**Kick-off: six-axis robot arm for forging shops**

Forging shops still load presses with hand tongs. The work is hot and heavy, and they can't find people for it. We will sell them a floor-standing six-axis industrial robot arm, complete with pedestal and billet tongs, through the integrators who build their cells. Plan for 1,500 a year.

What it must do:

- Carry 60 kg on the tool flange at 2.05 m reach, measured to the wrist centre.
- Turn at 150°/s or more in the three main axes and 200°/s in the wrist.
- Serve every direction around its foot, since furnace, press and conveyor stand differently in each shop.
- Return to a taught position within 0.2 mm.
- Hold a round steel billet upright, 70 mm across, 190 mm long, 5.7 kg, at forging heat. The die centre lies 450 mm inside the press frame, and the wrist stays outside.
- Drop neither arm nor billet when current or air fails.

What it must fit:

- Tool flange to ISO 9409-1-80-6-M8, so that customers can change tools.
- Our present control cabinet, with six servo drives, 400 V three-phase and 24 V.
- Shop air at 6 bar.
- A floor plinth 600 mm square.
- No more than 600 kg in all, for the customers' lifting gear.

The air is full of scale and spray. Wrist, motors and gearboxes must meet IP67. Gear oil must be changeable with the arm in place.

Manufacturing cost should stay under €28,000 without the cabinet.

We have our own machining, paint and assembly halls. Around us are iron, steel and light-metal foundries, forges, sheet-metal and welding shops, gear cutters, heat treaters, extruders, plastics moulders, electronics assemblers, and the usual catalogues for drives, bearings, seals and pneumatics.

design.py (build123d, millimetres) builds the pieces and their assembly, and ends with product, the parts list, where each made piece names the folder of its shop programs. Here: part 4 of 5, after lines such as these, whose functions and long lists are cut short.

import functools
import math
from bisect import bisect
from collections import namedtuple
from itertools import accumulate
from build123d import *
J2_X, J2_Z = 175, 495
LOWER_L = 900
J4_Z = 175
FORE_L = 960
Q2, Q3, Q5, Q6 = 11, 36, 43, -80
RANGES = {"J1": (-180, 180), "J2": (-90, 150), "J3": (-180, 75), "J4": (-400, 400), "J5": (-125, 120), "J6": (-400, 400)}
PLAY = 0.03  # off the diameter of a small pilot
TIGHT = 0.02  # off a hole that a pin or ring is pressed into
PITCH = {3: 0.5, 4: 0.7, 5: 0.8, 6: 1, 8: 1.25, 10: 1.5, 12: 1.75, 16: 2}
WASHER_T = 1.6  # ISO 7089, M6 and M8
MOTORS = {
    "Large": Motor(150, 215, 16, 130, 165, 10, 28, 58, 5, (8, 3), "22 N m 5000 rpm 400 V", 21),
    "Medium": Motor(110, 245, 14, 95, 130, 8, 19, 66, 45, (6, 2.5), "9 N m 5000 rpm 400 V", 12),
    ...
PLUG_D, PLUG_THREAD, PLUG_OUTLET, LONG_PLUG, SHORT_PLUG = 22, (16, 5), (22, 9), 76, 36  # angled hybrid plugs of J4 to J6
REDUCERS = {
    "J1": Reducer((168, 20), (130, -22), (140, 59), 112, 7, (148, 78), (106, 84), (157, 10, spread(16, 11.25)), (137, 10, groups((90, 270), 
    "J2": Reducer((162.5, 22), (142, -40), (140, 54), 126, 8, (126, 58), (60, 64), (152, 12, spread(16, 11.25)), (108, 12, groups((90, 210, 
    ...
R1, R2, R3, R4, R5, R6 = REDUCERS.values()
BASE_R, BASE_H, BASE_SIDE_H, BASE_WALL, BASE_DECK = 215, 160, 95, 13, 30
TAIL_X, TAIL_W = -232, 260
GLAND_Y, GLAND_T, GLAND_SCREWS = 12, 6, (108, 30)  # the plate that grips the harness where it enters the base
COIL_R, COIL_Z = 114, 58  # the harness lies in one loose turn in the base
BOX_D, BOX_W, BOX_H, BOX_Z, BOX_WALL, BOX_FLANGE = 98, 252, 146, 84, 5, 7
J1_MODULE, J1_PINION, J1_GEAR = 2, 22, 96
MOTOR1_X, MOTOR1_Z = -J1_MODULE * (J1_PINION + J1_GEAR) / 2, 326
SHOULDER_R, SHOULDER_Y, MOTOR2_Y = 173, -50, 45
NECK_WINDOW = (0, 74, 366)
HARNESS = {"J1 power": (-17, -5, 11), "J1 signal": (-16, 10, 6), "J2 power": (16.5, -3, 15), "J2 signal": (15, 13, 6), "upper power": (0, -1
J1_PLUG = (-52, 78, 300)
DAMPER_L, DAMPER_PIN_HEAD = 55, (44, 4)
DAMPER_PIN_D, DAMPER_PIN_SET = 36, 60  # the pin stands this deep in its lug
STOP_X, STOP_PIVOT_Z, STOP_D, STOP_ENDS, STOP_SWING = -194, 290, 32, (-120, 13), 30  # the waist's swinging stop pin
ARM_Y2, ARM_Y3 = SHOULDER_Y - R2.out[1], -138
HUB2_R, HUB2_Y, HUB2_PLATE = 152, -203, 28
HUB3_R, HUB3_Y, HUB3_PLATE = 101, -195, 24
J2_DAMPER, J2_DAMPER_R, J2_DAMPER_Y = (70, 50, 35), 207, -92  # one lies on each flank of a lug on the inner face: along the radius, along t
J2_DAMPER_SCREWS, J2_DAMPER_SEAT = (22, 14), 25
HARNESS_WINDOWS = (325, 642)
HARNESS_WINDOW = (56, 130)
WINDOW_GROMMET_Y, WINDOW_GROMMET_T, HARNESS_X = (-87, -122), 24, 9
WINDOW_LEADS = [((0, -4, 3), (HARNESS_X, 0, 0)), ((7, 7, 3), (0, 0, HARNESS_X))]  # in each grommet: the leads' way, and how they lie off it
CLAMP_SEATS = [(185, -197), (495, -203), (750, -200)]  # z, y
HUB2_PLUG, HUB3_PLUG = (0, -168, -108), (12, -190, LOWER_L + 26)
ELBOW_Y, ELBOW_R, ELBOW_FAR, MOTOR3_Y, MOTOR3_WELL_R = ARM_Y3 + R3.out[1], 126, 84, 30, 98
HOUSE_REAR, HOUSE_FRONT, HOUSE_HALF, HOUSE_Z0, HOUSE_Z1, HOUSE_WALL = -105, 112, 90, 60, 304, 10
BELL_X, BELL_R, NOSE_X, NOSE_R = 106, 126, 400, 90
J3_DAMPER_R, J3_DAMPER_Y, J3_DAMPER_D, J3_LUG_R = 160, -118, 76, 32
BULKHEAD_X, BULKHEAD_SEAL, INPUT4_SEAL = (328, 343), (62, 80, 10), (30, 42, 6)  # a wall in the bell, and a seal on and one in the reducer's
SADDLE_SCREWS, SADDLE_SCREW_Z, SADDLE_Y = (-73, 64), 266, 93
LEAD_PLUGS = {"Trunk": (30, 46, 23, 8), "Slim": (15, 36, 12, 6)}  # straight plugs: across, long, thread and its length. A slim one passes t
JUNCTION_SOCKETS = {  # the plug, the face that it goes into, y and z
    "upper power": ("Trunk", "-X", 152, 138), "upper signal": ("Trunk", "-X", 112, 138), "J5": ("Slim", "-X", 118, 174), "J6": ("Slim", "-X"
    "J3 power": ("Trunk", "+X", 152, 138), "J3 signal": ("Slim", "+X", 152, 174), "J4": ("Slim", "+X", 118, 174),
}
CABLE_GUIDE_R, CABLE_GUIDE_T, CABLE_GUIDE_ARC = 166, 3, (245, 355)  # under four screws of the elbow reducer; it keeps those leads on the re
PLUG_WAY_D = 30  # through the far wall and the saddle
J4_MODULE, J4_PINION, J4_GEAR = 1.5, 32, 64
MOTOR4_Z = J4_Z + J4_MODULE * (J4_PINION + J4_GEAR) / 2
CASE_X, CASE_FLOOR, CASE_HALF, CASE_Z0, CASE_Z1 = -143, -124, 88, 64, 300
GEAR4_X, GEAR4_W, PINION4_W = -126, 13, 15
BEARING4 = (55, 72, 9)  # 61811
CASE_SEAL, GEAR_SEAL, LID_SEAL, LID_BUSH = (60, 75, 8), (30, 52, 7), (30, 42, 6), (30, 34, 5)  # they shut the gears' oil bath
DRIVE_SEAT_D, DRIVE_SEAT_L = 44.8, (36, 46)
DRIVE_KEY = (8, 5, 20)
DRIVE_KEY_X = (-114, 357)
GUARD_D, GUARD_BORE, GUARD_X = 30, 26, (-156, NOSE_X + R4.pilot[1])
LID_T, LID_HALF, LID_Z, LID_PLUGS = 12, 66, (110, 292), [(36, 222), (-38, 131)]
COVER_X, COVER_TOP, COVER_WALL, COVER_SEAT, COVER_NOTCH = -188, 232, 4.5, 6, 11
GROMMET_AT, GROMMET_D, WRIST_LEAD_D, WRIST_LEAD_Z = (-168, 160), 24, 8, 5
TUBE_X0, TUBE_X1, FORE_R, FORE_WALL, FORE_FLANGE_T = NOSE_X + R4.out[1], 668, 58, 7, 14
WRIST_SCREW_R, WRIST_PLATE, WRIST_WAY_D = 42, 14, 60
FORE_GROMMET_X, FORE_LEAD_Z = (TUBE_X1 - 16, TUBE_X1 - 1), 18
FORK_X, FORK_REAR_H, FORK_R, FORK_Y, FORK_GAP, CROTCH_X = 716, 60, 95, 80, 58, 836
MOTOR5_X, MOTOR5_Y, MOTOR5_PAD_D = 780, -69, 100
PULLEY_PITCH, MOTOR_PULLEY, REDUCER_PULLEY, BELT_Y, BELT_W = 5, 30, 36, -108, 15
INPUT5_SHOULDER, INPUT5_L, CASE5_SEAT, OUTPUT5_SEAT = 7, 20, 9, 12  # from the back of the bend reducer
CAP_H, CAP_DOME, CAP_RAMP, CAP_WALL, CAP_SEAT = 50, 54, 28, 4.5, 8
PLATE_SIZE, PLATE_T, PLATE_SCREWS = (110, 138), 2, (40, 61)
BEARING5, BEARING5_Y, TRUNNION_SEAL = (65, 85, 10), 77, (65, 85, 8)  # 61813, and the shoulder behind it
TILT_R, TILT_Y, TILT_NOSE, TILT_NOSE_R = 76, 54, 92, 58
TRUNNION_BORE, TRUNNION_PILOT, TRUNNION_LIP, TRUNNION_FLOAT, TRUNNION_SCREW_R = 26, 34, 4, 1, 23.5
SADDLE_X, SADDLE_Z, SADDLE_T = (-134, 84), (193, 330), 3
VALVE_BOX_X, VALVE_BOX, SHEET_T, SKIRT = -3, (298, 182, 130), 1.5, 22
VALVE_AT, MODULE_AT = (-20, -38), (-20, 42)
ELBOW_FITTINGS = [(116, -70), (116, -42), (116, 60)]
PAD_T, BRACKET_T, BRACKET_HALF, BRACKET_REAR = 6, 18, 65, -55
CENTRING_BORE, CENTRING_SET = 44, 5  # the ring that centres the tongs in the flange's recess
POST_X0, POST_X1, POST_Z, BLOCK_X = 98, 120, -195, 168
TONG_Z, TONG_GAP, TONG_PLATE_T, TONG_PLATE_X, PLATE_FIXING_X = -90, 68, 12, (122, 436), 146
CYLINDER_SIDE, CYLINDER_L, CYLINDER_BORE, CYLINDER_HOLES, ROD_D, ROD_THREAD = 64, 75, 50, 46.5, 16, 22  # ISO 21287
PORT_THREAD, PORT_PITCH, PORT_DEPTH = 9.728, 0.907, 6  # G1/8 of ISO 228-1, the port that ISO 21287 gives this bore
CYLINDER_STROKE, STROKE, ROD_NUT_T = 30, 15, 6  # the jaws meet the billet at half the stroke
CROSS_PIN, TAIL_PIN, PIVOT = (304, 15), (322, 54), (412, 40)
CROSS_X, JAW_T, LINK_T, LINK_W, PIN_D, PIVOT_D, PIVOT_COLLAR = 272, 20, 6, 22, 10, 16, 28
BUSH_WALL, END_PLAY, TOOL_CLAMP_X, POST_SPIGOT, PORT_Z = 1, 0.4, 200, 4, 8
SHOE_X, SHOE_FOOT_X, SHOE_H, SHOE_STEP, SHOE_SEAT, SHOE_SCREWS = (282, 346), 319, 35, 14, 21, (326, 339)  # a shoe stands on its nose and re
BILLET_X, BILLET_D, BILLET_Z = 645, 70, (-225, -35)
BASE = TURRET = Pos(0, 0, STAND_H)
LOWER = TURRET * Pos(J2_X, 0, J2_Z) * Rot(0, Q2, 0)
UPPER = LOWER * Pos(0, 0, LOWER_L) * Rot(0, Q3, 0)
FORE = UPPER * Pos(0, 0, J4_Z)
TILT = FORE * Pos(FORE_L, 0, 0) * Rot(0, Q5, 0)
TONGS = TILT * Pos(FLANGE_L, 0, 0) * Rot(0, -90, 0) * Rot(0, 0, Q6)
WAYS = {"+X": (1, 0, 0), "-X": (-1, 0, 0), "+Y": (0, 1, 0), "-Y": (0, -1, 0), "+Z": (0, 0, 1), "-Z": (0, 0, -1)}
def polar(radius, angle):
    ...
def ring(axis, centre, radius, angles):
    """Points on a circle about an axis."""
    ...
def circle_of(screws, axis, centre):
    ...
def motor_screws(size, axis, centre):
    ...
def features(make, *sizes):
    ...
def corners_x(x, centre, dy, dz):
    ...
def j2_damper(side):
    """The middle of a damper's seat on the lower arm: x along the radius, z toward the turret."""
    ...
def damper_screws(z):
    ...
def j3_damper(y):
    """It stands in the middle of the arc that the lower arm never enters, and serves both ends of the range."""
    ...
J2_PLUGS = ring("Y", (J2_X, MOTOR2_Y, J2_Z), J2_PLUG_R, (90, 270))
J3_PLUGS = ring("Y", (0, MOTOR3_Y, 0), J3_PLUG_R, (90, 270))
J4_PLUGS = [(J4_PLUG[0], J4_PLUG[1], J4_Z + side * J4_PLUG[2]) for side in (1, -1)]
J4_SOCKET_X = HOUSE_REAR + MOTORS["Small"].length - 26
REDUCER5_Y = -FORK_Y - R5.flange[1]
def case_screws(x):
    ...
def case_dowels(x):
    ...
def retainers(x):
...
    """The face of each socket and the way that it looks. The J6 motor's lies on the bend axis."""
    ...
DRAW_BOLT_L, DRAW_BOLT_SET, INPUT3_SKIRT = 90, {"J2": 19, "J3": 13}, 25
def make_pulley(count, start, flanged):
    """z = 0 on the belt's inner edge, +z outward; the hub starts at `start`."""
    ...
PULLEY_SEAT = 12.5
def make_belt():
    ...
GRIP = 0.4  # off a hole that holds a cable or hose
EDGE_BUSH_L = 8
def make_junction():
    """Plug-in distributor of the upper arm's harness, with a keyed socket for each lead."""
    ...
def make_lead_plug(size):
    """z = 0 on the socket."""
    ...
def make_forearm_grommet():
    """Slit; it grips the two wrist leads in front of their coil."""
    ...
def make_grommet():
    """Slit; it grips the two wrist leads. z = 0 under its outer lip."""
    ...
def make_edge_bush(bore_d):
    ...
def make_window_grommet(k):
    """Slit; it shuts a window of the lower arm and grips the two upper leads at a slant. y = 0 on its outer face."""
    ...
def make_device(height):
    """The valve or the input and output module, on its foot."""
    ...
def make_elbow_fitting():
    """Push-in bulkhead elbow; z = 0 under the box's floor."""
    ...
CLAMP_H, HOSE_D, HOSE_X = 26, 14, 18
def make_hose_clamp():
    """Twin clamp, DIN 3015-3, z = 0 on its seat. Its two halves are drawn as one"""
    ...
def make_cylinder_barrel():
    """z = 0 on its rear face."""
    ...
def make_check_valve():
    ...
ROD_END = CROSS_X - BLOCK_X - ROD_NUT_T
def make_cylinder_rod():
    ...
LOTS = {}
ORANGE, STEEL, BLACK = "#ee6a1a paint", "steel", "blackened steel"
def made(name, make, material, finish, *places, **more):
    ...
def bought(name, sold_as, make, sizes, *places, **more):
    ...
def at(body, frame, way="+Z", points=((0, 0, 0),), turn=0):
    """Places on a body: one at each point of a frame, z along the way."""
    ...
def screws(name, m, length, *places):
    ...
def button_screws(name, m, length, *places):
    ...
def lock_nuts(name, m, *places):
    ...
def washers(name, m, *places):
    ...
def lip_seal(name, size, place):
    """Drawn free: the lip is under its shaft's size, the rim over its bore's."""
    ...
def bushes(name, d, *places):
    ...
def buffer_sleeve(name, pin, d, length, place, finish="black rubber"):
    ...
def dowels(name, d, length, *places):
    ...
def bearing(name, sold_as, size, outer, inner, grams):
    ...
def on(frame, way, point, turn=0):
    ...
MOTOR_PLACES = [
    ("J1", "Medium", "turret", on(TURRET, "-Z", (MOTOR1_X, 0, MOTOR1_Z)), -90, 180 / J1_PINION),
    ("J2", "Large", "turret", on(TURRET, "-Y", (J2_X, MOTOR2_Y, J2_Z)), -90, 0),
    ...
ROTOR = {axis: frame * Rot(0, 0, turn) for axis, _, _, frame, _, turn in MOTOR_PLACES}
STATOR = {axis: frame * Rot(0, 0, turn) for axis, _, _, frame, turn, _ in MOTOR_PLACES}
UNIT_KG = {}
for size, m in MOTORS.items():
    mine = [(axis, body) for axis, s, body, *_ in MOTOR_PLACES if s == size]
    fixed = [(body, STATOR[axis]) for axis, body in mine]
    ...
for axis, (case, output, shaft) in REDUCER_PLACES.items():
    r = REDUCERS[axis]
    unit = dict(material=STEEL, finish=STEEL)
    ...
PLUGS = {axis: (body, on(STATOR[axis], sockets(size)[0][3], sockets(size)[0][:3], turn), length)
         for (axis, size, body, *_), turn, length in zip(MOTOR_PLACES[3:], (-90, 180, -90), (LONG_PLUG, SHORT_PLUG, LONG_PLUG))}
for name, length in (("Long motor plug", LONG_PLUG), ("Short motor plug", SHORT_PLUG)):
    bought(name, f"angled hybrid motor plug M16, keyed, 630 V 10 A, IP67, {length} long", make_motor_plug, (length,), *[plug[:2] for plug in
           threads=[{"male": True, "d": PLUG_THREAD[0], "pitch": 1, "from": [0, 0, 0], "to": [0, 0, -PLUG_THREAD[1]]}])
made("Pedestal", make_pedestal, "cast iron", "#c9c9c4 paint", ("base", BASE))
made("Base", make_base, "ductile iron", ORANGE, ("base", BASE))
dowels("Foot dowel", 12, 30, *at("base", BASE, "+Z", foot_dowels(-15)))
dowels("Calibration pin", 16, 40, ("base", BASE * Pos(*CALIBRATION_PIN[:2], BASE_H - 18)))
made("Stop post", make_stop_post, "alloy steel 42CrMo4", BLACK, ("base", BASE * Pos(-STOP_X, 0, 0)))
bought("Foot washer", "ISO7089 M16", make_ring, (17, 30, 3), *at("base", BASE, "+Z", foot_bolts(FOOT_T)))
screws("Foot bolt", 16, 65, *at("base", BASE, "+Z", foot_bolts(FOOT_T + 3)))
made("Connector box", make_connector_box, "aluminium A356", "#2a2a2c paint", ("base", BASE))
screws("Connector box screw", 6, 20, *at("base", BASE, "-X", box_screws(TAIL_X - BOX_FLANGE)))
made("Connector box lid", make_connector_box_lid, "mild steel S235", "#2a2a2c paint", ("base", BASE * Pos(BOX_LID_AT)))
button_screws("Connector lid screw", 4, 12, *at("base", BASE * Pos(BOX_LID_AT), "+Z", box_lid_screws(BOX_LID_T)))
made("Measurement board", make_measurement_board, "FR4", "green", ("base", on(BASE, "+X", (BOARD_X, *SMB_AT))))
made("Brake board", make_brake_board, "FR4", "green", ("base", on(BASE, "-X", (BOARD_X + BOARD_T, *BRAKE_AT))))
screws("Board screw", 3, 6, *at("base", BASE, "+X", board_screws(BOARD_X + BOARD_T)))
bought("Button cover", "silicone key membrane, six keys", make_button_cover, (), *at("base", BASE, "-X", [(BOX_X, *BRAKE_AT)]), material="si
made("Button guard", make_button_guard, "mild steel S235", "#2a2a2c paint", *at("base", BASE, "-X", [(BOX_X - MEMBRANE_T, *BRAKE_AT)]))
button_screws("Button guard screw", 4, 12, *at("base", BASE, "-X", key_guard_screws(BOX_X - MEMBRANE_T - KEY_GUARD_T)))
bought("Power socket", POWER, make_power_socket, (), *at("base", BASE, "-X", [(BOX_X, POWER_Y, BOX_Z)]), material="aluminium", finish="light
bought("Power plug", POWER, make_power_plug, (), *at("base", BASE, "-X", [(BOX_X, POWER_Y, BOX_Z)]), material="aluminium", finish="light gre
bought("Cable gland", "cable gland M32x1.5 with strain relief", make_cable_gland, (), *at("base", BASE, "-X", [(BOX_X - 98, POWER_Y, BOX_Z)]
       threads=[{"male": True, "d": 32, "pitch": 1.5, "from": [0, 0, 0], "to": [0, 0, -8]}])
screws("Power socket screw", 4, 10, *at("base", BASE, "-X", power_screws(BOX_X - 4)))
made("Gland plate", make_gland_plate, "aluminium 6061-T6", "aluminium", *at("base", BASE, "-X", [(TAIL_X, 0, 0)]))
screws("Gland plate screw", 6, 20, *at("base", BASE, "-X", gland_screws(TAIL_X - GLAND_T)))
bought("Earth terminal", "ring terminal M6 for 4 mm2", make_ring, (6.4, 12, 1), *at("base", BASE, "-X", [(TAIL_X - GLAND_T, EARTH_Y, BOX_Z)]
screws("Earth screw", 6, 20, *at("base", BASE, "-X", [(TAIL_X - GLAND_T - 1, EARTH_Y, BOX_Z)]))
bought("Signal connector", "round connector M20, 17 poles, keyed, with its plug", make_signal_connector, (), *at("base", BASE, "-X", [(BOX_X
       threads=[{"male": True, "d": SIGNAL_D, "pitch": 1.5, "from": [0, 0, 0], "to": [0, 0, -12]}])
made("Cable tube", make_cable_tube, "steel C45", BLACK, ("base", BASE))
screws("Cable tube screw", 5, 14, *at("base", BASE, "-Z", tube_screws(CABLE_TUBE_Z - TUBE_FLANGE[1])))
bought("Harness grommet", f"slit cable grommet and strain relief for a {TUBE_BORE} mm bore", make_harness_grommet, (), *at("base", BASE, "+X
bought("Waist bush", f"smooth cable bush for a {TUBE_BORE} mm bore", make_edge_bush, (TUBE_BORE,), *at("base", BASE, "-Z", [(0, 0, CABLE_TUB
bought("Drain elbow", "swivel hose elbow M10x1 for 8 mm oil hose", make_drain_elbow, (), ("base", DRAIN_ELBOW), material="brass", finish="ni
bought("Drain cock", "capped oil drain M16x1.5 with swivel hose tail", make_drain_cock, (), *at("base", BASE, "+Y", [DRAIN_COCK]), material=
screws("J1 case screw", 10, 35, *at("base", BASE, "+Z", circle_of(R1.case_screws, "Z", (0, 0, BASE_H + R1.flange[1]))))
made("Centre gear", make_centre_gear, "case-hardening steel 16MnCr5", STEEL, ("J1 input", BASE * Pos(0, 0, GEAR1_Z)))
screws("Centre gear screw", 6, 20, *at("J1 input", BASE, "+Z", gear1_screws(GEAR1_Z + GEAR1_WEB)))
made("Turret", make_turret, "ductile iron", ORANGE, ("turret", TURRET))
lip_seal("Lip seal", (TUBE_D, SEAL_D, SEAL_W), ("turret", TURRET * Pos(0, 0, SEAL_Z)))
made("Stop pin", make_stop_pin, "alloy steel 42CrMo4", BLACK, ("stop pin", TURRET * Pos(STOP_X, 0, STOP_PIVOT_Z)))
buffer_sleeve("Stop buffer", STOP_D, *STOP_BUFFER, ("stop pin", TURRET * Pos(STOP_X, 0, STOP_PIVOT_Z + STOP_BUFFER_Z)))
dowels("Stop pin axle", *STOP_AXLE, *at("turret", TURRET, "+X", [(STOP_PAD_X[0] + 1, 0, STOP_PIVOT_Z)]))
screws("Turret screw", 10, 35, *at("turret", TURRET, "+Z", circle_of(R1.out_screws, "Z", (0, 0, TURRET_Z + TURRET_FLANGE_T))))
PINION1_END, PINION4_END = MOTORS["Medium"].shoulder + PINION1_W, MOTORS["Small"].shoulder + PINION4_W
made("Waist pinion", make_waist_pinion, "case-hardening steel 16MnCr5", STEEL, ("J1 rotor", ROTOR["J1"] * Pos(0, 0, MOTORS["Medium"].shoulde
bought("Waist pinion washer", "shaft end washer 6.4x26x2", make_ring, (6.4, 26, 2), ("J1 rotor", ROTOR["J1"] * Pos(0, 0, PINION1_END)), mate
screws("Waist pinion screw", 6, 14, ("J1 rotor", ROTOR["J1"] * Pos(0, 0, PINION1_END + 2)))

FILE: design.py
screws("J1 motor screw", 8, 30, *at("turret", TURRET, "+Z", motor_screws("Medium", "Z", (MOTOR1_X, 0, MOTOR1_Z + MOTORS["Medium"].flange))))
bought("Oil plug", "screw plug DIN 908 M10x1 with seal", make_oil_plug, (), *at("turret", TURRET, "+Z", [J1_PLUG]), *at("turret", TURRET, "+Y", J2_PLUGS), *at("lower arm", LOWER, "-Y", [HUB2_PLUG, HUB3_PLUG]), *at("arm housing", UPPER, "+Y", J3_PLUGS + J4_PLUGS),
       *at("arm housing", UPPER, "-X", [(CASE_X - LID_T, *plug) for plug in LID_PLUGS]), material=STEEL, finish=BLACK, grams=8, threads=[{"male": True, "d": 10, "pitch": 1, "from": [0, 0, 0], "to": [0, 0, -8]}])

# ---- Shoulder and elbow
screws("J2 case screw", 12, 45, *at("turret", TURRET, "-Y", circle_of(R2.case_screws, "Y", (J2_X, SHOULDER_Y - R2.flange[1], J2_Z))))
screws("J2 motor screw", 10, 30, *at("turret", TURRET, "+Y", motor_screws("Large", "Y", (J2_X, MOTOR2_Y + MOTORS["Large"].flange, J2_Z))))
# J2's peak torque and the arm's weight put 50 kN on a damper. A crash at full speed, 2.1 kJ, squeezes it by about two thirds, at some 200 kN, and it is renewed;
# the arm's lug then bears 120 MPa and the turret's stops under 100, of 320 at yield
DAMPERS = [("lower arm", LOWER * j2_damper(side)) for side in (1, -1)]
bought("Damper", "polyurethane buffer block {}x{}x{}, 92 Shore A, with two bonded steel sleeves".format(*J2_DAMPER), make_damper, (), *DAMPERS, material="TPU", finish="#ee6a1a rubber", grams=160)
screws("Damper screw", 8, 40, *[place for body, frame in DAMPERS for place in at(body, frame, "+Z", damper_screws(J2_DAMPER_SEAT))])
ELBOW_DAMPER = ("arm housing", on(UPPER, "-Y", j3_damper(J3_DAMPER_Y)))
made("Damper pin", make_damper_pin, "alloy steel 42CrMo4", ORANGE, ELBOW_DAMPER)
buffer_sleeve("Elbow damper", DAMPER_PIN_D, J3_DAMPER_D, DAMPER_L, ELBOW_DAMPER, "#ee6a1a rubber")
made("Lower arm", make_lower_arm, "ductile iron", ORANGE, ("lower arm", LOWER))
screws("J2 output screw", 12, 50, *at("lower arm", LOWER, "-Y", circle_of(R2.out_screws, "Y", (0, ARM_Y2 - HUB2_PLATE, 0))))
screws("J3 output screw", 10, 40, *at("lower arm", LOWER, "-Y", circle_of(R3.out_screws, "Y", (0, ARM_Y3 - HUB3_PLATE, LOWER_L))))
for k, name in enumerate(("Window grommet", "Elbow grommet")):
    bought(name, f"slit cable grommet and strain relief for a {HARNESS_WINDOW[0]} x {HARNESS_WINDOW[1]} opening, {'side' if k else 'end'} outlet", make_window_grommet, (k,),
           ("lower arm", LOWER * Pos(0, WINDOW_GROMMET_Y[k], HARNESS_WINDOWS[k])), material="rubber NBR", finish="black rubber", grams=180)
TOOL_CLAMP_Z = TONG_Z + TONG_GAP / 2 + TONG_PLATE_T
CLAMPS = at("lower arm", LOWER, "-Y", [(0, y, z) for z, y in CLAMP_SEATS]) + at("flange", TONGS, "+Z", [(TOOL_CLAMP_X, 0, TOOL_CLAMP_Z)], 90) + at("arm housing", UPPER, "-X", elbow_clamps(), 90)
bought("Hose clamp", f"twin hose clamp DIN 3015-3, {HOSE_D} mm", make_hose_clamp, (), *CLAMPS, material="aluminium", finish="aluminium", grams=70)
screws("Hose clamp screw", 8, 35, *[(body, frame * Pos(0, 0, CLAMP_H)) for body, frame in CLAMPS])
made("Arm housing", make_arm_housing, "aluminium A356", ORANGE, ("arm housing", UPPER))
J3_FLANGE = on(UPPER, "-Y", (0, ELBOW_Y - R3.flange[1], 0))
made("Cable guide", make_cable_guide, "mild steel S235", ORANGE, ("arm housing", J3_FLANGE))
screws("J3 case screw", 10, 40, *at("arm housing", J3_FLANGE, "+Z", [(*polar(R3.case_screws[0], angle), CABLE_GUIDE_T * (angle in CABLE_GUIDE_SCREWS)) for angle in R3.case_screws[2]]))
screws("J3 motor screw", 8, 30, *at("arm housing", UPPER, "+Y", motor_screws("Medium", "Y", (0, MOTOR3_Y + MOTORS["Medium"].flange, 0))))
bought("Harness junction", "plug-in distributor for four servo motors, 500 V, 40 A poles for J3 and 10 A for the others", make_junction, (), ("arm housing", UPPER), material="aluminium", finish="black paint", grams=520)
for size, (d, *_, thread, depth) in LEAD_PLUGS.items():
    bought(f"{size} plug", f"straight hybrid plug M{thread}, keyed, 630 V, IP67, {d} across", make_lead_plug, (size,), *[("arm housing", on(UPPER, *junction_socket(lead))) for lead, (plug, *_) in JUNCTION_SOCKETS.items() if plug == size],
           material="aluminium", finish="nickel", grams=round(d * d / 9), threads=[{"male": True, "d": thread, "pitch": 1, "from": [0, 0, 0], "to": [0, 0, -depth]}])
screws("Junction screw", 5, 14, *at("arm housing", UPPER, "+Y", junction_screws(HOUSE_HALF + 5)))

# ---- Roll drive
screws("J4 case screw", 6, 30, *at("arm housing", UPPER, "+X", circle_of(R4.case_screws, "X", (NOSE_X + R4.flange[1], 0, J4_Z))))
lip_seal("Bulkhead seal", BULKHEAD_SEAL, *at("arm housing", UPPER, "-X", [(BULKHEAD_X[1], 0, J4_Z)]))
lip_seal("Roll input seal", INPUT4_SEAL, *at("J4 input", FORE, "+X", [(INPUT4_SEAL_X, 0, 0)]))
made("Guard tube", make_guard_tube, "steel C45", BLACK, ("forearm", FORE))
bought("Edge bush", f"slit cable bush for a {GUARD_BORE} mm bore", make_edge_bush, (GUARD_BORE,), *at("forearm", FORE, "-X", [(GUARD_X[0], 0, 0)]), *at("forearm", FORE, "+X", [(GUARD_X[1], 0, 0)]), material="rubber NBR", finish="black rubber", grams=2)
bought("Tube liner", f"PTFE tube {GUARD_BORE - 2}x{GUARD_BORE}", make_ring, (GUARD_BORE - 2, GUARD_BORE - PLAY, GUARD_X[1] - GUARD_X[0] - 2 * EDGE_BUSH_L), *at("forearm", FORE, "+X", [(GUARD_X[0] + EDGE_BUSH_L, 0, 0)]), material="PTFE", finish="white plastic", grams=97)
made("Gear case", make_gear_case, "aluminium A356", ORANGE, ("arm housing", UPPER))
dowels("Gear case dowel", 6, 20, *at("arm housing", UPPER, "+X", case_dowels(HOUSE_REAR - 10)))
screws("Gear case screw", 8, 45, *at("arm housing", UPPER, "-X", case_screws(CASE_X + 9)))
screws("J4 motor screw", 5, 20, *at("arm housing", UPPER, "-X", motor_screws("Small", "X", (CASE_FLOOR + 6, 0, MOTOR4_Z))))
bearing("Gear bearing", "ball bearing 61811-2RS", BEARING4, ("arm housing", on(UPPER, "+X", (BEARING4_X, 0, J4_Z))), ("J4 input", on(FORE, "+X", (BEARING4_X, 0, 0))), 83)
bought("Retaining washer", "wide washer 5.3x20x1.5", make_ring, (5.3, 20, 1.5), *at("arm housing", UPPER, "+X", retainers(HOUSE_REAR)), material=STEEL, finish=STEEL, grams=3.5)
button_screws("Retaining screw", 5, 12, *at("arm housing", UPPER, "+X", retainers(HOUSE_REAR + 1.5)))
GEAR4_FRAME = on(FORE, "+X", (GEAR4_X - GEAR4_W, 0, 0))
made("Roll gear", make_roll_gear, "case-hardening steel 16MnCr5", STEEL, ("J4 input", GEAR4_FRAME))
lip_seal("Gear case seal", CASE_SEAL, *at("arm housing", UPPER, "+X", [(CASE_FLOOR, 0, J4_Z)]))
lip_seal("Roll gear seal", GEAR_SEAL, ("J4 input", GEAR4_FRAME * Pos(0, 0, GEAR4_RECESS - GEAR_SEAL[2])))
made("Drive tube", make_drive_tube, "structural steel S355", BLACK, ("J4 input", FORE))
bought("Drive key", f"parallel key DIN 6885-3 A {DRIVE_KEY[0]}x{DRIVE_KEY[1]}x{DRIVE_KEY[2]}", make_key, (), *at("J4 input", FORE, "+Y", [(x, DRIVE_KEY_Y, 0) for x in DRIVE_KEY_X]), material=STEEL, finish=STEEL, grams=6)
bought("Set screw", "ISO4026 M5x6", make_set_screw, (5, 6), *at("J4 input", GEAR4_FRAME, "-X", [((PLAY - DRIVE_SEAT_D) / 2 - 6, 0, SET_SCREW_Z)]))
made("Roll pinion", make_roll_pinion, "case-hardening steel 16MnCr5", STEEL, ("J4 rotor", ROTOR["J4"] * Pos(0, 0, MOTORS["Small"].shoulder)))
PULLEY5 = [("J5 rotor", on(FORE, "-Y", (MOTOR5_X, BELT_Y + 1, 0))), ("J5 input", on(FORE, "-Y", (FORE_L, BELT_Y + 1, 0)))]
SHAFT_ENDS = [("J4 rotor", ROTOR["J4"] * Pos(0, 0, PINION4_END)), *[(body, frame * Pos(0, 0, PULLEY_SEAT)) for body, frame in PULLEY5]]
bought("Shaft washer", "shaft end washer 5.3x20x1.5", make_ring, (5.3, 20, 1.5), *SHAFT_ENDS, material=STEEL, finish=STEEL, grams=3.5)
button_screws("Shaft screw", 5, 12, *[(body, frame * Pos(0, 0, 1.5)) for body, frame in SHAFT_ENDS])
made("Gear lid", make_gear_lid, "aluminium 6061-T6", "aluminium", ("arm housing", on(UPPER, "+X", (CASE_X - LID_T, 0, 0))))
lip_seal("Gear lid seal", LID_SEAL, *at("arm housing", UPPER, "+X", [(CASE_X - LID_SEAL[2], 0, J4_Z)]))
bought("Guard tube bush", "wrapped bronze bush {}x{}x{}, PTFE lined".format(*LID_BUSH), make_ring, (LID_BUSH[0], LID_BUSH[1] + 2 * TIGHT, LID_BUSH[2]), *at("arm housing", UPPER, "+X", [(CASE_X - LID_T, 0, J4_Z)]), material="bronze", finish="bronze", grams=8)
button_screws("Gear lid screw", 4, 20, *at("arm housing", UPPER, "-X", lid_screws(CASE_X - LID_T)))
made("Rear cover", make_rear_cover, "aluminium A356", ORANGE, ("arm housing", UPPER))
screws("Rear cover screw", 5, 14, *at("arm housing", UPPER, "-X", cover_screws(CASE_X - COVER_SEAT)))
bought("Grommet", f"slit grommet for two cables and a {GROMMET_D} mm hole", make_grommet, (), *at("arm housing", UPPER, "+Y", [(GROMMET_AT[0], CASE_HALF - 1.5, GROMMET_AT[1])]), material="rubber EPDM", finish="black rubber", grams=5)
bought("Plug grommet", f"sealing bush {PLUG_D}x{PLUG_WAY_D}x{HOUSE_WALL}", make_ring, (PLUG_D - 2 * GRIP, PLUG_WAY_D + 2 * GRIP, HOUSE_WALL), *at("arm housing", UPPER, "+Y", [(J4_SOCKET_X, HOUSE_HALF - HOUSE_WALL, MOTOR4_Z)]), material="rubber NBR", finish="black rubber", grams=4)

# ---- Forearm and wrist
made("Forearm", make_forearm, "aluminium A356", ORANGE, ("forearm", FORE))
# Hardened washers keep the seats in the aluminium under 150 MPa, at 11 kN in each M6 and 20 kN in each M8
washers("Forearm washer", 6, *at("forearm", FORE, "+X", circle_of(R4.out_screws, "X", (TUBE_X0 + FORE_FLANGE_T, 0, 0))))
screws("Forearm screw", 6, 25, *at("forearm", FORE, "+X", circle_of(R4.out_screws, "X", (TUBE_X0 + FORE_FLANGE_T + WASHER_T, 0, 0))))
bought("Forearm grommet", f"slit grommet and strain relief for two cables and a {WRIST_WAY_D} mm bore", make_forearm_grommet, (), *at("forearm", FORE, "+X", [(FORE_GROMMET_X[0], 0, 0)]), material="rubber NBR", finish="black rubber", grams=70)
made("Wrist housing", make_wrist_housing, "aluminium A356", ORANGE, ("forearm", FORE))
dowels("Wrist dowel", 6, 20, *at("forearm", FORE, "+X", wrist_dowels(TUBE_X1 - 12)))
washers("Wrist washer", 8, *at("forearm", FORE, "+X", wrist_screws(TUBE_X1 + WRIST_PLATE)))
screws("Wrist screw", 8, 35, *at("forearm", FORE, "+X", wrist_screws(TUBE_X1 + WRIST_PLATE + WASHER_T)))
made("Fork plate", make_fork_plate, "steel DC01", ORANGE, ("forearm", on(FORE, "+X", (CROTCH_X, 0, 0))))
button_screws("Fork plate screw", 4, 12, *at("forearm", FORE, "+X", corners_x(CROTCH_X + PLATE_T, (0, 0), *PLATE_SCREWS)))
screws("J5 case screw", 6, 30, *at("forearm", FORE, "-Y", circle_of(R5.case_screws, "Y", (FORE_L, REDUCER5_Y + CASE5_SEAT, 0))))
screws("J5 output screw", 6, 60, *at("tilt", TILT, "-Y", circle_of(R5.out_screws, "Y", (0, REDUCER5_Y + OUTPUT5_SEAT, 0))))
bought("J5 motor washer", "ISO7089 M5", make_ring, (5.3, 10, 1), *at("forearm", FORE, "-Y", motor_screws("Bend", "Y", (MOTOR5_X, -FORK_Y, 0))))
screws("J5 motor screw", 5, 20, *at("forearm", FORE, "-Y", motor_screws("Bend", "Y", (MOTOR5_X, -FORK_Y - 1, 0))))
for name, count, place, shoulder, flanged in (("Motor pulley", MOTOR_PULLEY, PULLEY5[0], MOTOR5_Y - MOTORS["Bend"].shoulder, True), ("Reducer pulley", REDUCER_PULLEY, PULLEY5[1], REDUCER5_Y + INPUT5_SHOULDER, False)):
    bought(name, f"timing pulley 5MGT, {count} teeth, keyed bore, {'two' if flanged else 'no'} flanges", make_pulley, (count, BELT_Y + 1 - shoulder, flanged), place, material=STEEL, finish=STEEL, grams=round(0.23 * count**2))
# At J5's peak torque the belt pulls 290 N, of the 420 N that its width allows
bought("Belt", f"high-torque toothed belt 525-5MGT-{BELT_W}", make_belt, (), ("forearm", PULLEY5[1][1]), material="rubber CR", finish="black rubber", grams=32)
made("Wrist cover", make_wrist_cover, "aluminium A356", ORANGE, *at("forearm", FORE, "-Y", [(0, -FORK_Y, 0)]), *at("forearm", FORE, "+Y", [(0, FORK_Y, 0)]))
screws("Wrist cover screw", 5, 20, *at("forearm", FORE, "-Y", cap_screws(-FORK_Y - CAP_SEAT)), *at("forearm", FORE, "+Y", cap_screws(FORK_Y + CAP_SEAT)))
made("Tilt housing", make_tilt_housing, "aluminium A356", ORANGE, ("tilt", TILT))
bearing("Trunnion bearing", "ball bearing 61813-2RS", BEARING5, ("forearm", on(FORE, "-Y", (FORE_L, BEARING5_Y, 0))), ("tilt", on(TILT, "-Y", (0, BEARING5_Y, 0))), 130)
lip_seal("Trunnion seal", TRUNNION_SEAL, *at("forearm", FORE, "+Y", [(FORE_L, FORK_GAP, 0)]))
made("Trunnion", make_trunnion, "steel C45", BLACK, ("tilt", on(TILT, "+Y", (0, TILT_Y, 0))))
screws("Trunnion screw", 5, 40, *at("tilt", TILT, "+Y", trunnion_screws(TILT_Y + TRUNNION_L + TRUNNION_LIP)))
screws("J6 case screw", 5, 25, *at("tilt", TILT, "+X", circle_of(R6.case_screws, "X", (TILT_NOSE + R6.flange[1], 0, 0))))
screws("J6 motor screw", 4, 14, *at("tilt", TILT, "-X", motor_screws("Wrist", "X", (TILT_NOSE + R6.spigot[1] - MOTORS["Wrist"].flange, 0, 0))))
made("Tool flange", make_tool_flange, "alloy steel 42CrMo4", BLACK, ("flange", TONGS))
screws("Tool flange screw", 6, 20, *at("flange", TONGS, "-Z", circle_of(R6.out_screws, "Z", (0, 0, TOOL_SEAT_Z))))

# ---- Valve box
BOX_FRAME, FLOOR_Z = UPPER * VALVE_BOX_FRAME, SADDLE_Z[1] + SHEET_T
made("Saddle", make_saddle, "mild steel S235", ORANGE, ("arm housing", UPPER * Pos(0, 0, SADDLE_Z[1])))
button_screws("Saddle screw", 8, 16, *at("arm housing", UPPER, "-Y", saddle_screws(-SADDLE_Y - SADDLE_T)), *at("arm housing", UPPER, "+Y", saddle_screws(SADDLE_Y + SADDLE_T)))
made("Valve box", make_valve_box, "steel DC01", "white paint", ("arm housing", BOX_FRAME))
made("Valve box lid", make_valve_box_lid, "steel DC01", "white paint", ("arm housing", BOX_FRAME * Pos(0, 0, LID_TOP) * Rot(180, 0, 0)))
screws("Valve box screw", 6, 14, *at("arm housing", UPPER, "+Z", valve_box_screws(FLOOR_Z)))

lock_nuts("Valve box nut", 6, *at("arm housing", UPPER, "-Z", valve_box_screws(SADDLE_Z[1] - SADDLE_T)))
bought("Lid screw", "TAPPING 4.2x9.5", make_tapping_screw, (4.2, 9.5), *at("arm housing", UPPER, "-Y", lid_fixings(-LID_SIZE[1] / 2)), *at("arm housing", UPPER, "+Y", lid_fixings(LID_SIZE[1] / 2)))
bought("Air valve", "5/2 solenoid valve G1/4, two coils 24 V 3 W, IP65, with inlet check valve and silencers", make_device, (62,), *at("arm housing", UPPER, "+Z", [(*VALVE_AT, FLOOR_Z)]), material="aluminium", finish="aluminium", grams=320)
bought("Bus module", "input and output module 24 V, 4 in, 4 out, IP67", make_device, (40,), *at("arm housing", UPPER, "+Z", [(*MODULE_AT, FLOOR_Z)]), material="PA6", finish="black plastic", grams=180)
screws("Device screw", 5, 20, *at("arm housing", UPPER, "+Z", device_screws(FLOOR_Z + 6)))
lock_nuts("Device nut", 5, *at("arm housing", UPPER, "-Z", device_screws(SADDLE_Z[1] - SADDLE_T)))
bought("Elbow fitting", "snap-in bulkhead elbow for 14 mm hose", make_elbow_fitting, (), *at("arm housing", UPPER, "+Z", [(x, y, SADDLE_Z[1]) for x, y in ELBOW_FITTINGS]), material="PA6", finish="black plastic", grams=18)

# ---- Tongs
JAW_Z, CYLINDER = TONG_Z - JAW_T / 2, on(TONGS, "+X", (BLOCK_X, 0, TONG_Z))
SIDES = {"left": TONGS * Pos(0, 0, TONG_Z), "right": TONGS * Pos(0, 0, TONG_Z) * Rot(180, 0, 0)}
LINK_ANGLE = math.degrees(math.atan2(TAIL_PIN[1] - CROSS_PIN[1], TAIL_PIN[0] - CROSS_PIN[0]))
PLATE_TOP, PLATE_LOW = TONG_Z + TONG_GAP / 2, TONG_Z - TONG_GAP / 2 - TONG_PLATE_T
made("Heat pad", make_heat_pad, "phenolic laminate", "brown plastic", ("flange", TONGS * Pos(0, 0, -PAD_T)))
dowels("Tool dowel", 8, 26, *at("flange", TONGS, "+Z", tool_dowel(-17)))
made("Centring ring", make_centring_ring, "stainless steel 304", "stainless steel", ("flange", TONGS * Pos(0, 0, -PAD_T - CENTRING_SET)))
made("Tong bracket", make_tong_bracket, "aluminium A356", "#d8d8d4 paint", ("flange", TONGS))
screws("Tool screw", 8, 35, *at("flange", TONGS, "-Z", tool_screws(-PAD_T - BRACKET_T)))
made("Tong plate", make_tong_plate, "aluminium 6061-T6", "aluminium", *at("flange", TONGS, "+Z", [(0, 0, PLATE_LOW)]), *at("flange", TONGS, "-Z", [(0, 0, PLATE_TOP + TONG_PLATE_T)]))
dowels("Tong plate dowel", 8, 20, *at("flange", TONGS, "-Z", plate_dowels(TONG_Z - TONG_GAP / 2 + 12)), *at("flange", TONGS, "+Z", plate_dowels(PLATE_TOP - 12)))
screws("Tong plate screw", 8, 25, *at("flange", TONGS, "-Z", plate_screws(PLATE_LOW) + pivots(PLATE_LOW)), *at("flange", TONGS, "+Z", plate_screws(PLATE_TOP + TONG_PLATE_T) + pivots(PLATE_TOP + TONG_PLATE_T)))
made("Pivot post", make_pivot_post, "alloy steel 42CrMo4", BLACK, *at("flange", TONGS, "+Z", pivots(TONG_Z - TONG_GAP / 2)))
made("Pivot sleeve", make_pivot_sleeve, "phosphor bronze", "bronze", *at("flange", TONGS, "+Z", pivots(PLATE_TOP - COLLAR_L)))
AIR = f"compact air cylinder ISO 21287, {CYLINDER_BORE} x {CYLINDER_STROKE}, double acting, 6 bar, FKM seals, with two 24 V position switches"
bought("Cylinder barrel", AIR, make_cylinder_barrel, (), ("flange", CYLINDER), material="aluminium", finish="dark grey paint", grams=520)
bought("Cylinder rod", AIR, make_cylinder_rod, (), ("piston", CYLINDER), material=STEEL, finish="chrome", grams=190, threads=[{"male": True, "d": 12, "pitch": 1.25, "from": [0, 0, ROD_END], "to": [0, 0, ROD_END + ROD_THREAD]}])
CHECK_VALVE = on(CYLINDER, "+X", (CYLINDER_SIDE / 2, 0, PORT_Z), 90)
bought("Check valve", "pilot-operated check valve G1/8, screw-in, FKM seals", make_check_valve, (), ("flange", CHECK_VALVE), material="brass", finish="nickel", grams=28, threads=[{"male": True, "d": PORT_THREAD, "pitch": PORT_PITCH, "from": [0, 0, 0], "to": [0, 0, -PORT_DEPTH]}])
bought("Rod nut", "ISO4035 M12x1.25", make_rod_nut, (), ("piston", CYLINDER * Pos(0, 0, ROD_END)))
screws("Cylinder screw", 6, 90, *at("flange", TONGS, "+X", cylinder_screws(BLOCK_X + CYLINDER_L)))
made("Crosshead", make_crosshead, "steel C45", BLACK, ("piston", TONGS * Pos(0, 0, JAW_Z)))
# The billet pushes the crosshead sideways with 135 N for each g. The shoes span the link pins and take all of it into the plates, at 0.1 MPa, so the rod only pushes and pulls
SHOES = [("piston", frame * Pos(0, 0, JAW_T / 2)) for frame in SIDES.values()]
made("Guide shoe", make_guide_shoe, "phosphor bronze", "bronze", *SHOES)
screws("Guide shoe screw", 5, 30, *[place for body, frame in SHOES for place in at(body, frame, "+Z", shoe_screws(SHOE_SEAT))])
made("Jaw", make_jaw, "stainless steel 304", "stainless steel", *[(f"{side} jaw", frame * Pos(0, 0, -JAW_T / 2)) for side, frame in SIDES.items()])
made("Link", make_link, "steel C45", BLACK, *[(f"{side} link", TONGS * Pos(CROSS_PIN[0], s * CROSS_PIN[1], TONG_Z + z) * Rot(0, 0, s * LINK_ANGLE)) for z in (-LINK_Z - LINK_T, LINK_Z) for side, s in (("left", 1), ("right", -1))])
bushes("Pivot bush", PIVOT_D, *[(f"{side} jaw", TONGS * Pos(*point)) for side, point in zip(SIDES, pivots(JAW_Z))])
LINK_PINS = [(side, (x, s * y)) for side, s in zip(SIDES, (1, -1)) for x, y in (CROSS_PIN, TAIL_PIN)]
bushes("Link bush", PIN_D, *[(f"{side} jaw" if k % 2 else "piston", TONGS * Pos(*pin, JAW_Z)) for k, (side, pin) in enumerate(LINK_PINS)])
PIN_PLACES = [(f"{side} link", TONGS * Pos(*pin, TONG_Z + LINK_Z + LINK_T)) for side, pin in LINK_PINS]
bought("Link pin", f"clevis pin {PIN_D}x38, hardened, grooved for a clip", make_clevis_pin, (), *PIN_PLACES, material=STEEL, finish=STEEL, grams=26)
bought("Link clip", f"DIN6799 {CLIP_D}", make_clip, (), *[(body, frame * Pos(0, 0, CLIP_Z) * Rot(0, 0, 180)) for body, frame in PIN_PLACES])
bought("Billet", f"hot steel billet {BILLET_D} x {BILLET_Z[1] - BILLET_Z[0]}", make_billet, (), ("flange", TONGS * Pos(BILLET_X, 0, BILLET_Z[0])), material=STEEL, finish="#ffd9a0 paint", grams=5700, prop=True)


def names(*lots):
    return [f"{name}-{k + 1}" for name in lots for k in range(len(LOTS[name].places))]


def world(frame, point=(0, 0, 0)):
    return [round(v, 4) for v in (frame * Pos(*point)).position]


def along(frame, way):
    return [round(v, 7) for v in (frame * Pos(*WAYS.get(way, way))).position - frame.position]


def bulk(lot):
    return lot.make(*lot.sizes).volume * (2.7 if lot.facts["material"] == "aluminium" else 7.8)


def described(name):
    """A piece's entry. A bought unit lists its tapped holes and shares its mass among its parts; a made piece lists its fine threads."""
    lot = LOTS[name]
    facts, unit = dict(lot.facts), lot.facts.get("bought")
    if unit in UNIT_KG:
        parts = [other for other in LOTS.values() if other.facts.get("bought") == unit]
        whole = sum(bulk(other) * len(other.places) for other in parts) / len(parts[0].places)
        facts["grams"] = round(1000 * UNIT_KG[unit] * bulk(lot) / whole)
    taps = [f for f in features(lot.make, *lot.sizes) if f["kind"] == "tap" and (unit or f["pitch"] != PITCH.get(f["d"]))]
    threads = [{"male": False, "d": f["d"], "pitch": f["pitch"], "from": list(p), "to": list(Vector(p) - Vector(WAYS[f["way"]]) * f["depth"])} for f in taps for p in f["points"]]
    return {**facts, "threads": threads} if threads else facts


BODIES = {}
for name, lot in sorted(LOTS.items(), key=lambda item: item[0] != "Pedestal"):
    for copy, (body, _) in zip(names(name), lot.places):
        BODIES.setdefault(body, []).append(copy)


# ==== Joints and drives
def hinge(name, on_body, moves, frame, way, point=(0, 0, 0), **more):
    return {"name": name, "type": "hinge", "on": on_body, "moves": moves, "at": world(frame, point), "axis": along(frame, way), **more}


def main_axis(axis, on_body, moves, frame, way, point=(0, 0, 0), posed=0):
    return hinge(axis, on_body, moves, frame, way, point, range=[end - posed for end in RANGES[axis]])


def motor_parts(axis):
    size = next(s for a, s, *_ in MOTOR_PLACES if a == axis)
    k = [a for a, s, *_ in MOTOR_PLACES if s == size].index(axis)
    return [f"{size} motor {part}-{k + 1}" for part in ("stator", "rotor", "brake", "encoder", "cover")] + [f"{size} motor bearing-{2 * k + j}" for j in (1, 2)]


def reducer_parts(axis):
    """As they are delivered: an input gear that is bolted to its motor comes loose."""
    return names(*[f"{axis} {part}" for part in ("reducer case", "reducer output", "reducer input", "main bearing") if part != "reducer input" or axis not in DRAW_BOLT_SET])


def reduced(axis, follower):
    return {"follows": follower, "drive": axis, "ratio": -REDUCERS[axis].ratio, "between": [f"{axis} reducer input-1", f"{axis} reducer output-1"], "unit": True}


# The post on the base swings the stop pin to the end of its slot, and so halts the waist two degrees beyond each end of its range
JOINTS = [
    main_axis("J1", "base", "turret", BASE, "+Z", (0, 0, BASE_H)),
    main_axis("J2", "turret", "lower arm", LOWER, "+Y", (0, SHOULDER_Y, 0), Q2),
    main_axis("J3", "lower arm", "arm housing", UPPER, "+Y", (0, ELBOW_Y, 0), Q3),
    main_axis("J4", "arm housing", "forearm", FORE, "+X", (NOSE_X, 0, 0)),
    main_axis("J5", "forearm", "tilt", TILT, "+Y", posed=Q5),
    main_axis("J6", "tilt", "flange", TONGS, "+Z", posed=Q6),
    hinge("J1 input", "turret", "J1 input", BASE, "+Z", (0, 0, BASE_H)),
    hinge("stop pin", "turret", "stop pin", TURRET, "+X", (STOP_X, 0, STOP_PIVOT_Z), range=[-STOP_SWING, STOP_SWING]),
    hinge("J4 input", "arm housing", "J4 input", FORE, "+X"),
    hinge("J5 input", "forearm", "J5 input", FORE, "-Y", (FORE_L, REDUCER5_Y, 0)),
    *[hinge(f"{axis} rotor", body, f"{axis} rotor", frame, "-Z" if axis in ("J1", "J4") else "+Z") for axis, _, body, frame, *_ in MOTOR_PLACES],
    {"name": "grip", "type": "slide", "on": "flange", "moves": "piston", "at": world(CYLINDER), "axis": along(CYLINDER, "+Z"), "range": [-STROKE, 0]},
    *[hinge(f"{side} jaw", "flange", f"{side} jaw", frame, "+Z", (*PIVOT, 0)) for side, frame in SIDES.items()],
    *[hinge(f"{side} link", "piston", f"{side} link", frame, "+Z", (*CROSS_PIN, 0)) for side, frame in SIDES.items()],
]
COUPLES = [
    reduced("J1", "J1 input"),
    {"follows": "J1 rotor", "drive": "J1 input", "ratio": -J1_GEAR / J1_PINION, "between": ["Waist pinion-1", "Centre gear-1"]},
    reduced("J2", "J2 rotor"),
    reduced("J3", "J3 rotor"),
    reduced("J4", "J4 input"),
    {"follows": "J4 rotor", "drive": "J4 input", "ratio": -J4_GEAR / J4_PINION, "between": ["Roll pinion-1", "Roll gear-1"]},
    reduced("J5", "J5 input"),
    {"follows": "J5 rotor", "drive": "J5 input", "between": ["Motor pulley-1", "Reducer pulley-1"], "belt": "Belt-1"},
    reduced("J6", "J6 rotor"),
]
# Rated and peak torque at the joint, and its speed
RATINGS = {"J1": (1100, 3000, 175), "J2": (3130, 7800, 175), "J3": (1150, 2690, 175), "J4": (230, 520, 250), "J5": (260, 670, 250), "J6": (120, 240, 360)}
AIR_BAR = 6
GRIP_FORCE = round(AIR_BAR / 10 * math.pi * CYLINDER_BORE**2 / 4, -1)
DRIVES = [{"joint": axis, "by": motor_parts(axis)[:2], "rated": rated, "peak": peak, "speed": speed, "brake": True} for axis, (rated, peak, speed) in RATINGS.items()]
DRIVES.append({"joint": "grip", "by": ["Cylinder barrel-1", "Cylinder rod-1"], "rated": 0.9 * GRIP_FORCE, "peak": GRIP_FORCE, "speed": 100})

# Cap screws are class 12.9; all screws without a lock nut are set in thread locker, which also seals the holes that go through.
# All A356 castings are heat-treated to T6 before they are machined.
# Motor flanges, reducer outputs, the cable tube, the trunnion, covers and lids close on a bead of sealant. Locker, sealant, oil and grease are not drawn
JOINS = [
    *[[pin, holder, "press"] for lot, holder in (("Foot dowel", "Pedestal-1"), ("Calibration pin", "Base-1"), ("Gear case dowel", "Arm housing-1"), ("Wrist dowel", "Forearm-1"), ("Tool dowel", "Tong bracket-1"),
                                                ("Tong plate dowel", "Tong bracket-1"), ("Stop post", "Base-1"), ("Stop pin axle", "Turret-1"), ("Waist bush", "Cable tube-1")) for pin in names(lot)],
    *[[bush, holder, "press"] for bush, holder in zip(names("Pivot bush", "Link bush"), ("Jaw-1", "Jaw-2", "Crosshead-1", "Jaw-1", "Crosshead-1", "Jaw-2"))],
    *[[clip, pin, "snap"] for clip, pin in zip(names("Link clip"), names("Link pin"))],
    ["Lip seal-1", "Turret-1", "press"],
    ["Gear bearing outer ring-1", "Gear case-1", "press"],
    ["Gear bearing inner ring-1", "Roll gear-1", "press"],
    ["Trunnion bearing outer ring-1", "Wrist housing-1", "press"],
    ["Trunnion seal-1", "Wrist housing-1", "press"],
    ["Gear case seal-1", "Gear case-1", "press"],
    ["Roll gear seal-1", "Roll gear-1", "press"],
    ["Gear lid seal-1", "Gear lid-1", "press"],
    ["Bulkhead seal-1", "Arm housing-1", "press"],
    ["Roll input seal-1", "J4 reducer input-1", "press"],
    ["Guard tube bush-1", "Gear lid-1", "press"],
    ["Plug grommet-1", "Arm housing-1", "press"],
    ["Damper pin-1", "Arm housing-1", "press"],
    ["Elbow damper-1", "Damper pin-1", "press"],
    ["Stop buffer-1", "Stop pin-1", "press"],
    ["Harness grommet-1", "Gland plate-1", "press"],
    ["Harness grommet-2", "Turret-1", "press"],
    *[[grommet, "Lower arm-1", "press"] for grommet in names("Window grommet", "Elbow grommet")],
    *[[bush, "Guard tube-1", "press"] for bush in names("Edge bush")],
    ["Forearm grommet-1", "Forearm-1", "press"],
    ["Guard tube-1", "J4 reducer output-1", "glue"],
    ["Button cover-1", "Connector box-1", "glue"],
    ["Grommet-1", "Rear cover-1", "snap"],
    *[[fitting, "Valve box-1", "snap"] for fitting in names("Elbow fitting")],
]


# ==== Order of assembly
def put(frame, way, travel, *what):
    return {"put": list(what), "from": along(frame, way), "travel": travel}


def fit(lot, *numbers, way="+Z", travel=0):
    """Steps for copies that come in along their own axis: screws, pins, plugs."""
    steps, size = {}, LOTS[lot].make(*LOTS[lot].sizes).bounding_box().size.Z
    for k, (_, place) in enumerate(LOTS[lot].places, 1):
        if k in numbers or not numbers:
            steps.setdefault(tuple(round(v, 4) for v in along(place, way)), put(place, way, travel or round(size) + 5))["put"].append(f"{lot}-{k}")
    return list(steps.values())


def group(name, first, *steps):
    return {"group": name, "steps": [{"put": first}, *steps]}


def o_ring(axis):
    return {"put": [f"{axis} O-ring-1"], "in_place": "opened"}


def reducer_group(axis, *steps):
    return group(f"{axis} reducer", reducer_parts(axis), o_ring(axis), *steps)


def motor_group(axis):
    return group(f"{axis} motor", motor_parts(axis), *fit(f"{axis} reducer input", travel=60), *fit(f"{axis} draw bolt", travel=110))


ORDER = [
    {"put": ["Pedestal-1"]},
    *fit("Foot dowel"),
    put(BASE, "+Z", 60, "Base-1"), *fit("Calibration pin"), *fit("Stop post", travel=150), *fit("Foot washer", travel=140), *fit("Foot bolt", travel=150),
    reducer_group("J1", put(BASE, "-Z", 180, "Cable tube-1"), *fit("Cable tube screw"), *fit("Drain elbow"), *fit("Waist bush"), put(BASE, "+Z", 60, "Centre gear-1"), *fit("Centre gear screw")),
    put(BASE, "+Z", 60, "@J1 reducer"), *fit("J1 case screw"), *fit("Drain cock"),
    group("stop pin", ["Stop pin-1"], *fit("Stop buffer", travel=135)),
    group("turret", ["Turret-1"], put(TURRET, "-Z", 80, "Lip seal-1"), put(TURRET, "-Z", 80, "@stop pin"), *fit("Stop pin axle", way="-Z")),
    put(TURRET, "+Z", 100, "@turret"), *fit("Turret screw"), *fit("Oil plug", 1), *fit("Oil plug", 2, 3, travel=40), *fit("Harness grommet", 2),
    group("J1 motor", motor_parts("J1"), *fit("Waist pinion"), *fit("Waist pinion washer"), *fit("Waist pinion screw")),
    put(TURRET, "+Z", 90, "@J1 motor"), *fit("J1 motor screw"),
    reducer_group("J2"), put(TURRET, "-Y", 150, "@J2 reducer"), *fit("J2 case screw"),
    motor_group("J2"), put(TURRET, "+Y", 160, "@J2 motor"), *fit("J2 motor screw"),
    group("lower arm", ["Lower arm-1"], *fit("Damper"), *fit("Damper screw")),
    put(LOWER, "-Y", 70, "@lower arm"), *fit("J2 output screw", travel=90), *fit("Oil plug", 4, 5, travel=40), put(LOWER, "+Y", 30, "Window grommet-1", "Elbow grommet-1"),
    reducer_group("J3"), motor_group("J3"), reducer_group("J4", put(FORE, "-X", 60, "Roll input seal-1")),
    group("drive tube", ["Drive tube-1"], *fit("Drive key")),
    group("gear case", ["Gear case-1"], put(FORE, "+X", 15, *names("Gear bearing outer ring", "Gear bearing inner ring")), *fit("Retaining washer"), *fit("Retaining screw"), put(FORE, "-X", 40, "Gear case seal-1"),
          put(UPPER, "+X", 45, *motor_parts("J4")), *fit("J4 motor screw", travel=45), *fit("Roll pinion", travel=40), *fit("Shaft washer", 1, travel=20), *fit("Shaft screw", 1, travel=25),
          put(FORE, "-X", 55, "Roll gear-1"), put(FORE, "+X", 180, "@drive tube"), *fit("Set screw", travel=70), put(FORE, "-X", 20, "Roll gear seal-1")),

    group("gear lid", ["Gear lid-1"], put(FORE, "+X", 20, "Guard tube bush-1"), put(FORE, "+X", 20, "Gear lid seal-1")),
    group("elbow damper", ["Damper pin-1"], *fit("Elbow damper", way="-Z", travel=120)),
    # The roll reducer goes on after the gear case, while the drive tube's end and key stand in view in the open nose
    group("upper arm", ["Arm housing-1"], put(UPPER, "-Y", 80, "@elbow damper"),
          put(UPPER, "-Y", 110, "@J3 reducer"), *fit("Cable guide", travel=40), *fit("J3 case screw"), put(UPPER, "+Y", 230, "@J3 motor"), *fit("J3 motor screw", travel=70), *fit("Oil plug", 6, 7, 8, 9, travel=70),
          *fit("Harness junction"), *fit("Junction screw"), *fit("Plug grommet"),
          put(UPPER, "+X", 80, "Bulkhead seal-1"), *fit("Gear case dowel", way="-Z"), put(UPPER, "-X", 560, "@gear case"), *fit("Gear case screw"),
          put(UPPER, "+X", 80, "@J4 reducer"), *fit("J4 case screw"), put(FORE, "+X", 600, "Guard tube-1"),
          put(UPPER, "-X", 20, "@gear lid"), *fit("Gear lid screw"), *fit("Oil plug", 10, 11), *fit("Tube liner")),
    put(UPPER, "+Y", 100, "@upper arm"), *fit("J3 output screw", travel=80), *fit("Hose clamp", 5, 6), *fit("Hose clamp screw", 5, 6), *fit("Trunk plug", travel=15),
    # The wrist leads come made up. Their slim plugs go one after the other backward through the guard tube and the rear cover's hole; the slit bushes and the grommet follow
    *fit("Edge bush"), put(UPPER, "-X", 30, "Rear cover-1"), *fit("Rear cover screw", travel=60), *fit("Grommet"), *fit("Slim plug", travel=15),
    # The bare forearm goes over their coil, so that a straight driver reaches its twelve screws; the wrist is then built on it, and its covers close last
    put(FORE, "+X", 250, "Forearm-1"), *fit("Forearm washer", travel=250), *fit("Forearm screw", travel=270), *fit("Forearm grommet"),
    reducer_group("J5"), reducer_group("J6", put(TILT, "-X", 40, *motor_parts("J6")), *fit("J6 motor screw")),
    group("tilt", ["Tilt housing-1"], put(TILT, "+X", 170, "@J6 reducer"), *fit("J6 case screw"), put(TILT, "+X", 20, "Tool flange-1"), *fit("Tool flange screw", travel=35)),
    group("belt", ["Motor pulley-1"], {"put": ["Belt-1"], "in_place": "opened"}),
    group("wrist housing", ["Wrist housing-1"], put(FORE, "-Y", 170, *names("Trunnion bearing outer ring", "Trunnion bearing inner ring")), put(FORE, "-Y", 170, "Trunnion seal-1")),
    *fit("Wrist dowel"), put(FORE, "+X", 30, "@wrist housing"), *fit("Wrist washer", travel=420), *fit("Wrist screw", travel=420),
    put(FORE, "+Y", 210, *motor_parts("J5")), *fit("J5 motor washer"), *fit("J5 motor screw"), put(FORE, "+X", 240, "Fork plate-1"), *fit("Fork plate screw", travel=240),
    put(TILT, "+X", 200, "@tilt"), put(FORE, "-Y", 50, "@J5 reducer"), *fit("J5 case screw", travel=45), *fit("J5 output screw", travel=80),
    put(FORE, "+Y", 40, "Trunnion-1"), *fit("Trunnion screw"), *fit("Long motor plug", 2), *fit("Short motor plug"),
    # The belt is laid round the motor pulley and slides with it onto the reducer's, which has no flanges; the motor is then drawn back in its slots
    *fit("Reducer pulley"), put(FORE, "-Y", 30, "@belt"), *fit("Shaft washer", 2, 3, travel=15), *fit("Shaft screw", 2, 3, travel=25),
    *fit("Wrist cover"), *fit("Wrist cover screw", travel=70),
    group("connector box", ["Connector box-1"], put(BASE, "+X", 100, "Measurement board-1", "Brake board-1"), *fit("Board screw", travel=100), *fit("Button cover"), *fit("Button guard"), *fit("Button guard screw"),
          *fit("Power socket"), *fit("Power socket screw"), *fit("Signal connector"), *fit("Power plug"), *fit("Cable gland")),
    group("gland plate", ["Gland plate-1"], *fit("Harness grommet", 1)), put(BASE, "-X", 30, "@gland plate"), *fit("Gland plate screw"),
    # The box is wired a hand's width off the base, on the leads' service loops; the cell goes in, and is changed, through the lid
    *fit("Earth terminal"), *fit("Earth screw"), put(BASE, "-X", 120, "@connector box"), *fit("Connector box screw", travel=120), *fit("Connector box lid"), *fit("Connector lid screw"),
    *fit("Hose clamp", 1, 2, 3), *fit("Hose clamp screw", 1, 2, 3),
    group("valve box", ["Valve box-1"], *fit("Elbow fitting", way="-Z"), put(UPPER, "-Z", 30, "Saddle-1"), *fit("Valve box screw", travel=150), *fit("Valve box nut", travel=150),
          *fit("Air valve", travel=140), *fit("Bus module", travel=140), *fit("Device screw", travel=150), *fit("Device nut", travel=150)),
    put(UPPER, "+Z", 150, "@valve box"), *fit("Saddle screw"), *fit("Long motor plug", 1),
    put(UPPER, "+Z", 40, "Valve box lid-1"), *fit("Lid screw"),
    group("cylinder", ["Cylinder barrel-1", "Cylinder rod-1"], *fit("Check valve")),
    group("crosshead", ["Crosshead-1"], *fit("Link bush", 1, 3)),
    *[group(f"{side} jaw", [f"Jaw-{k}"], *fit("Pivot bush", k), *fit("Link bush", 2 * k)) for k, side in enumerate(SIDES, 1)],
    group("tongs", ["Tong bracket-1"], *fit("Tool dowel"), *fit("Tong plate dowel"), *fit("Centring ring"), put(TONGS, "+Z", 20, "Heat pad-1"),
          put(TONGS, "+X", 30, "@cylinder"), *fit("Cylinder screw"), *fit("Rod nut", travel=30), put(TONGS, "+X", 30, "@crosshead"),
          put(TONGS, "-Z", 120, "Link-1", "Link-2"), put(TONGS, "+Z", 40, "@left jaw"), put(TONGS, "+Z", 40, "@right jaw"), put(TONGS, "+Z", 40, "Link-3", "Link-4"),
          put(TONGS, "+Z", 60, *names("Link pin")), *fit("Link clip", way="-X", travel=16),
          put(TONGS, "-Z", 70, *names("Pivot post")), put(TONGS, "+Z", 40, *names("Pivot sleeve")),
          put(TONGS, "-Z", 90, "Tong plate-1"), put(TONGS, "+Z", 60, "Tong plate-2"), *fit("Tong plate screw"), *fit("Hose clamp", 4), *fit("Hose clamp screw", 4),
          # The shoes go in through the slots, which line them up while their screws are tightened
          *fit("Guide shoe"), *fit("Guide shoe screw", travel=50)),
    put(TONGS, "-Z", 30, "@tongs"), *fit("Tool screw"),
    put(TONGS, "+Z", 150, "Billet-1"),
]

# ==== Cables and hoses
def run(body, frame, *points):
    """Points of a cable on one body; a point may carry the way that the cable takes there."""
    return [(body, Vector(world(frame, point[:3])), Vector(along(frame, point[3])).normalized() if point[3:] else None) for point in points]


def cable(d, finish, *runs):
    points = [point for leg in runs for point in leg]
    places = [place for _, place, _ in points]
    chords = [(b - a).normalized() for a, b in zip(places, places[1:])]
    ways = [chords[0], *((a + b).normalized() for a, b in zip(chords, chords[1:])), chords[-1]]
    return {"d": d, "finish": finish, "through": [[body, list(place), [round(v, 5) for v in given or way]] for (body, place, given), way in zip(points, ways)]}


def plugged(axis, k=0):
    """The end of a lead in a motor's socket or plug."""
    _, size, body, *_ = next(place for place in MOTOR_PLACES if place[0] == axis)
    if axis in PLUGS:
        _, place, length = PLUGS[axis]
        return run(body, place, (PLUG_OUTLET[0], 0, length - PLUG_OUTLET[1], "-X"))
    return run(body, STATOR[axis], (*sockets(size)[k][:3], "-X"))


def clockwise(centre, radius, angles):
    """Points of a level bend, with their ways."""
    return [(*point, (*polar(1, angle - 90), 0)) for point, angle in zip(ring("Z", centre, radius, angles), angles)]


def in_gland(lead, step, way):
    x, y, _ = HARNESS[lead]
    return TAIL_X + step, GLAND_Y + y, BOX_Z - x, way


def through_waist(lead):
    """From the gland plate once round the base, loose up the waist tube, and out of the turret's far side: 1.2 m between the grips, 150 degrees of twist a metre."""
    x, y, _ = HARNESS[lead]
    low, z, half = COIL_Z - x, NECK_WINDOW[2] - y, COIL_R / 2
    return (run("base", BASE, *[in_gland(lead, step, "+X") for step in (JACKET_END, 5)], *clockwise((0, 0, low), COIL_R + y, range(90, -91, -45)),
                *clockwise((-half, -half, low), half + y, range(270, 89, -45)), (x, y, COIL_Z + half, "+Z"), (x, y, 150, "+Z"))
            + run("turret", TURRET, (x, y, z - 55 + y, "+Z"), (x, 55, z, "+Y"), (x, 90, z, "+Y")))


def in_window(k, side):
    """Both ends of a lead's way through a grommet of the lower arm."""
    way, apart = Vector(WINDOW_LEADS[k][0]).normalized(), Vector(WINDOW_LEADS[k][1])
    middle = Vector(0, WINDOW_GROMMET_Y[k] - WINDOW_GROMMET_T / 2, HARNESS_WINDOWS[k]) + apart * side
    return [(*(middle + way * step * WINDOW_GROMMET_T / abs(way.Y)), tuple(way)) for step in (-0.5, 0.5)]
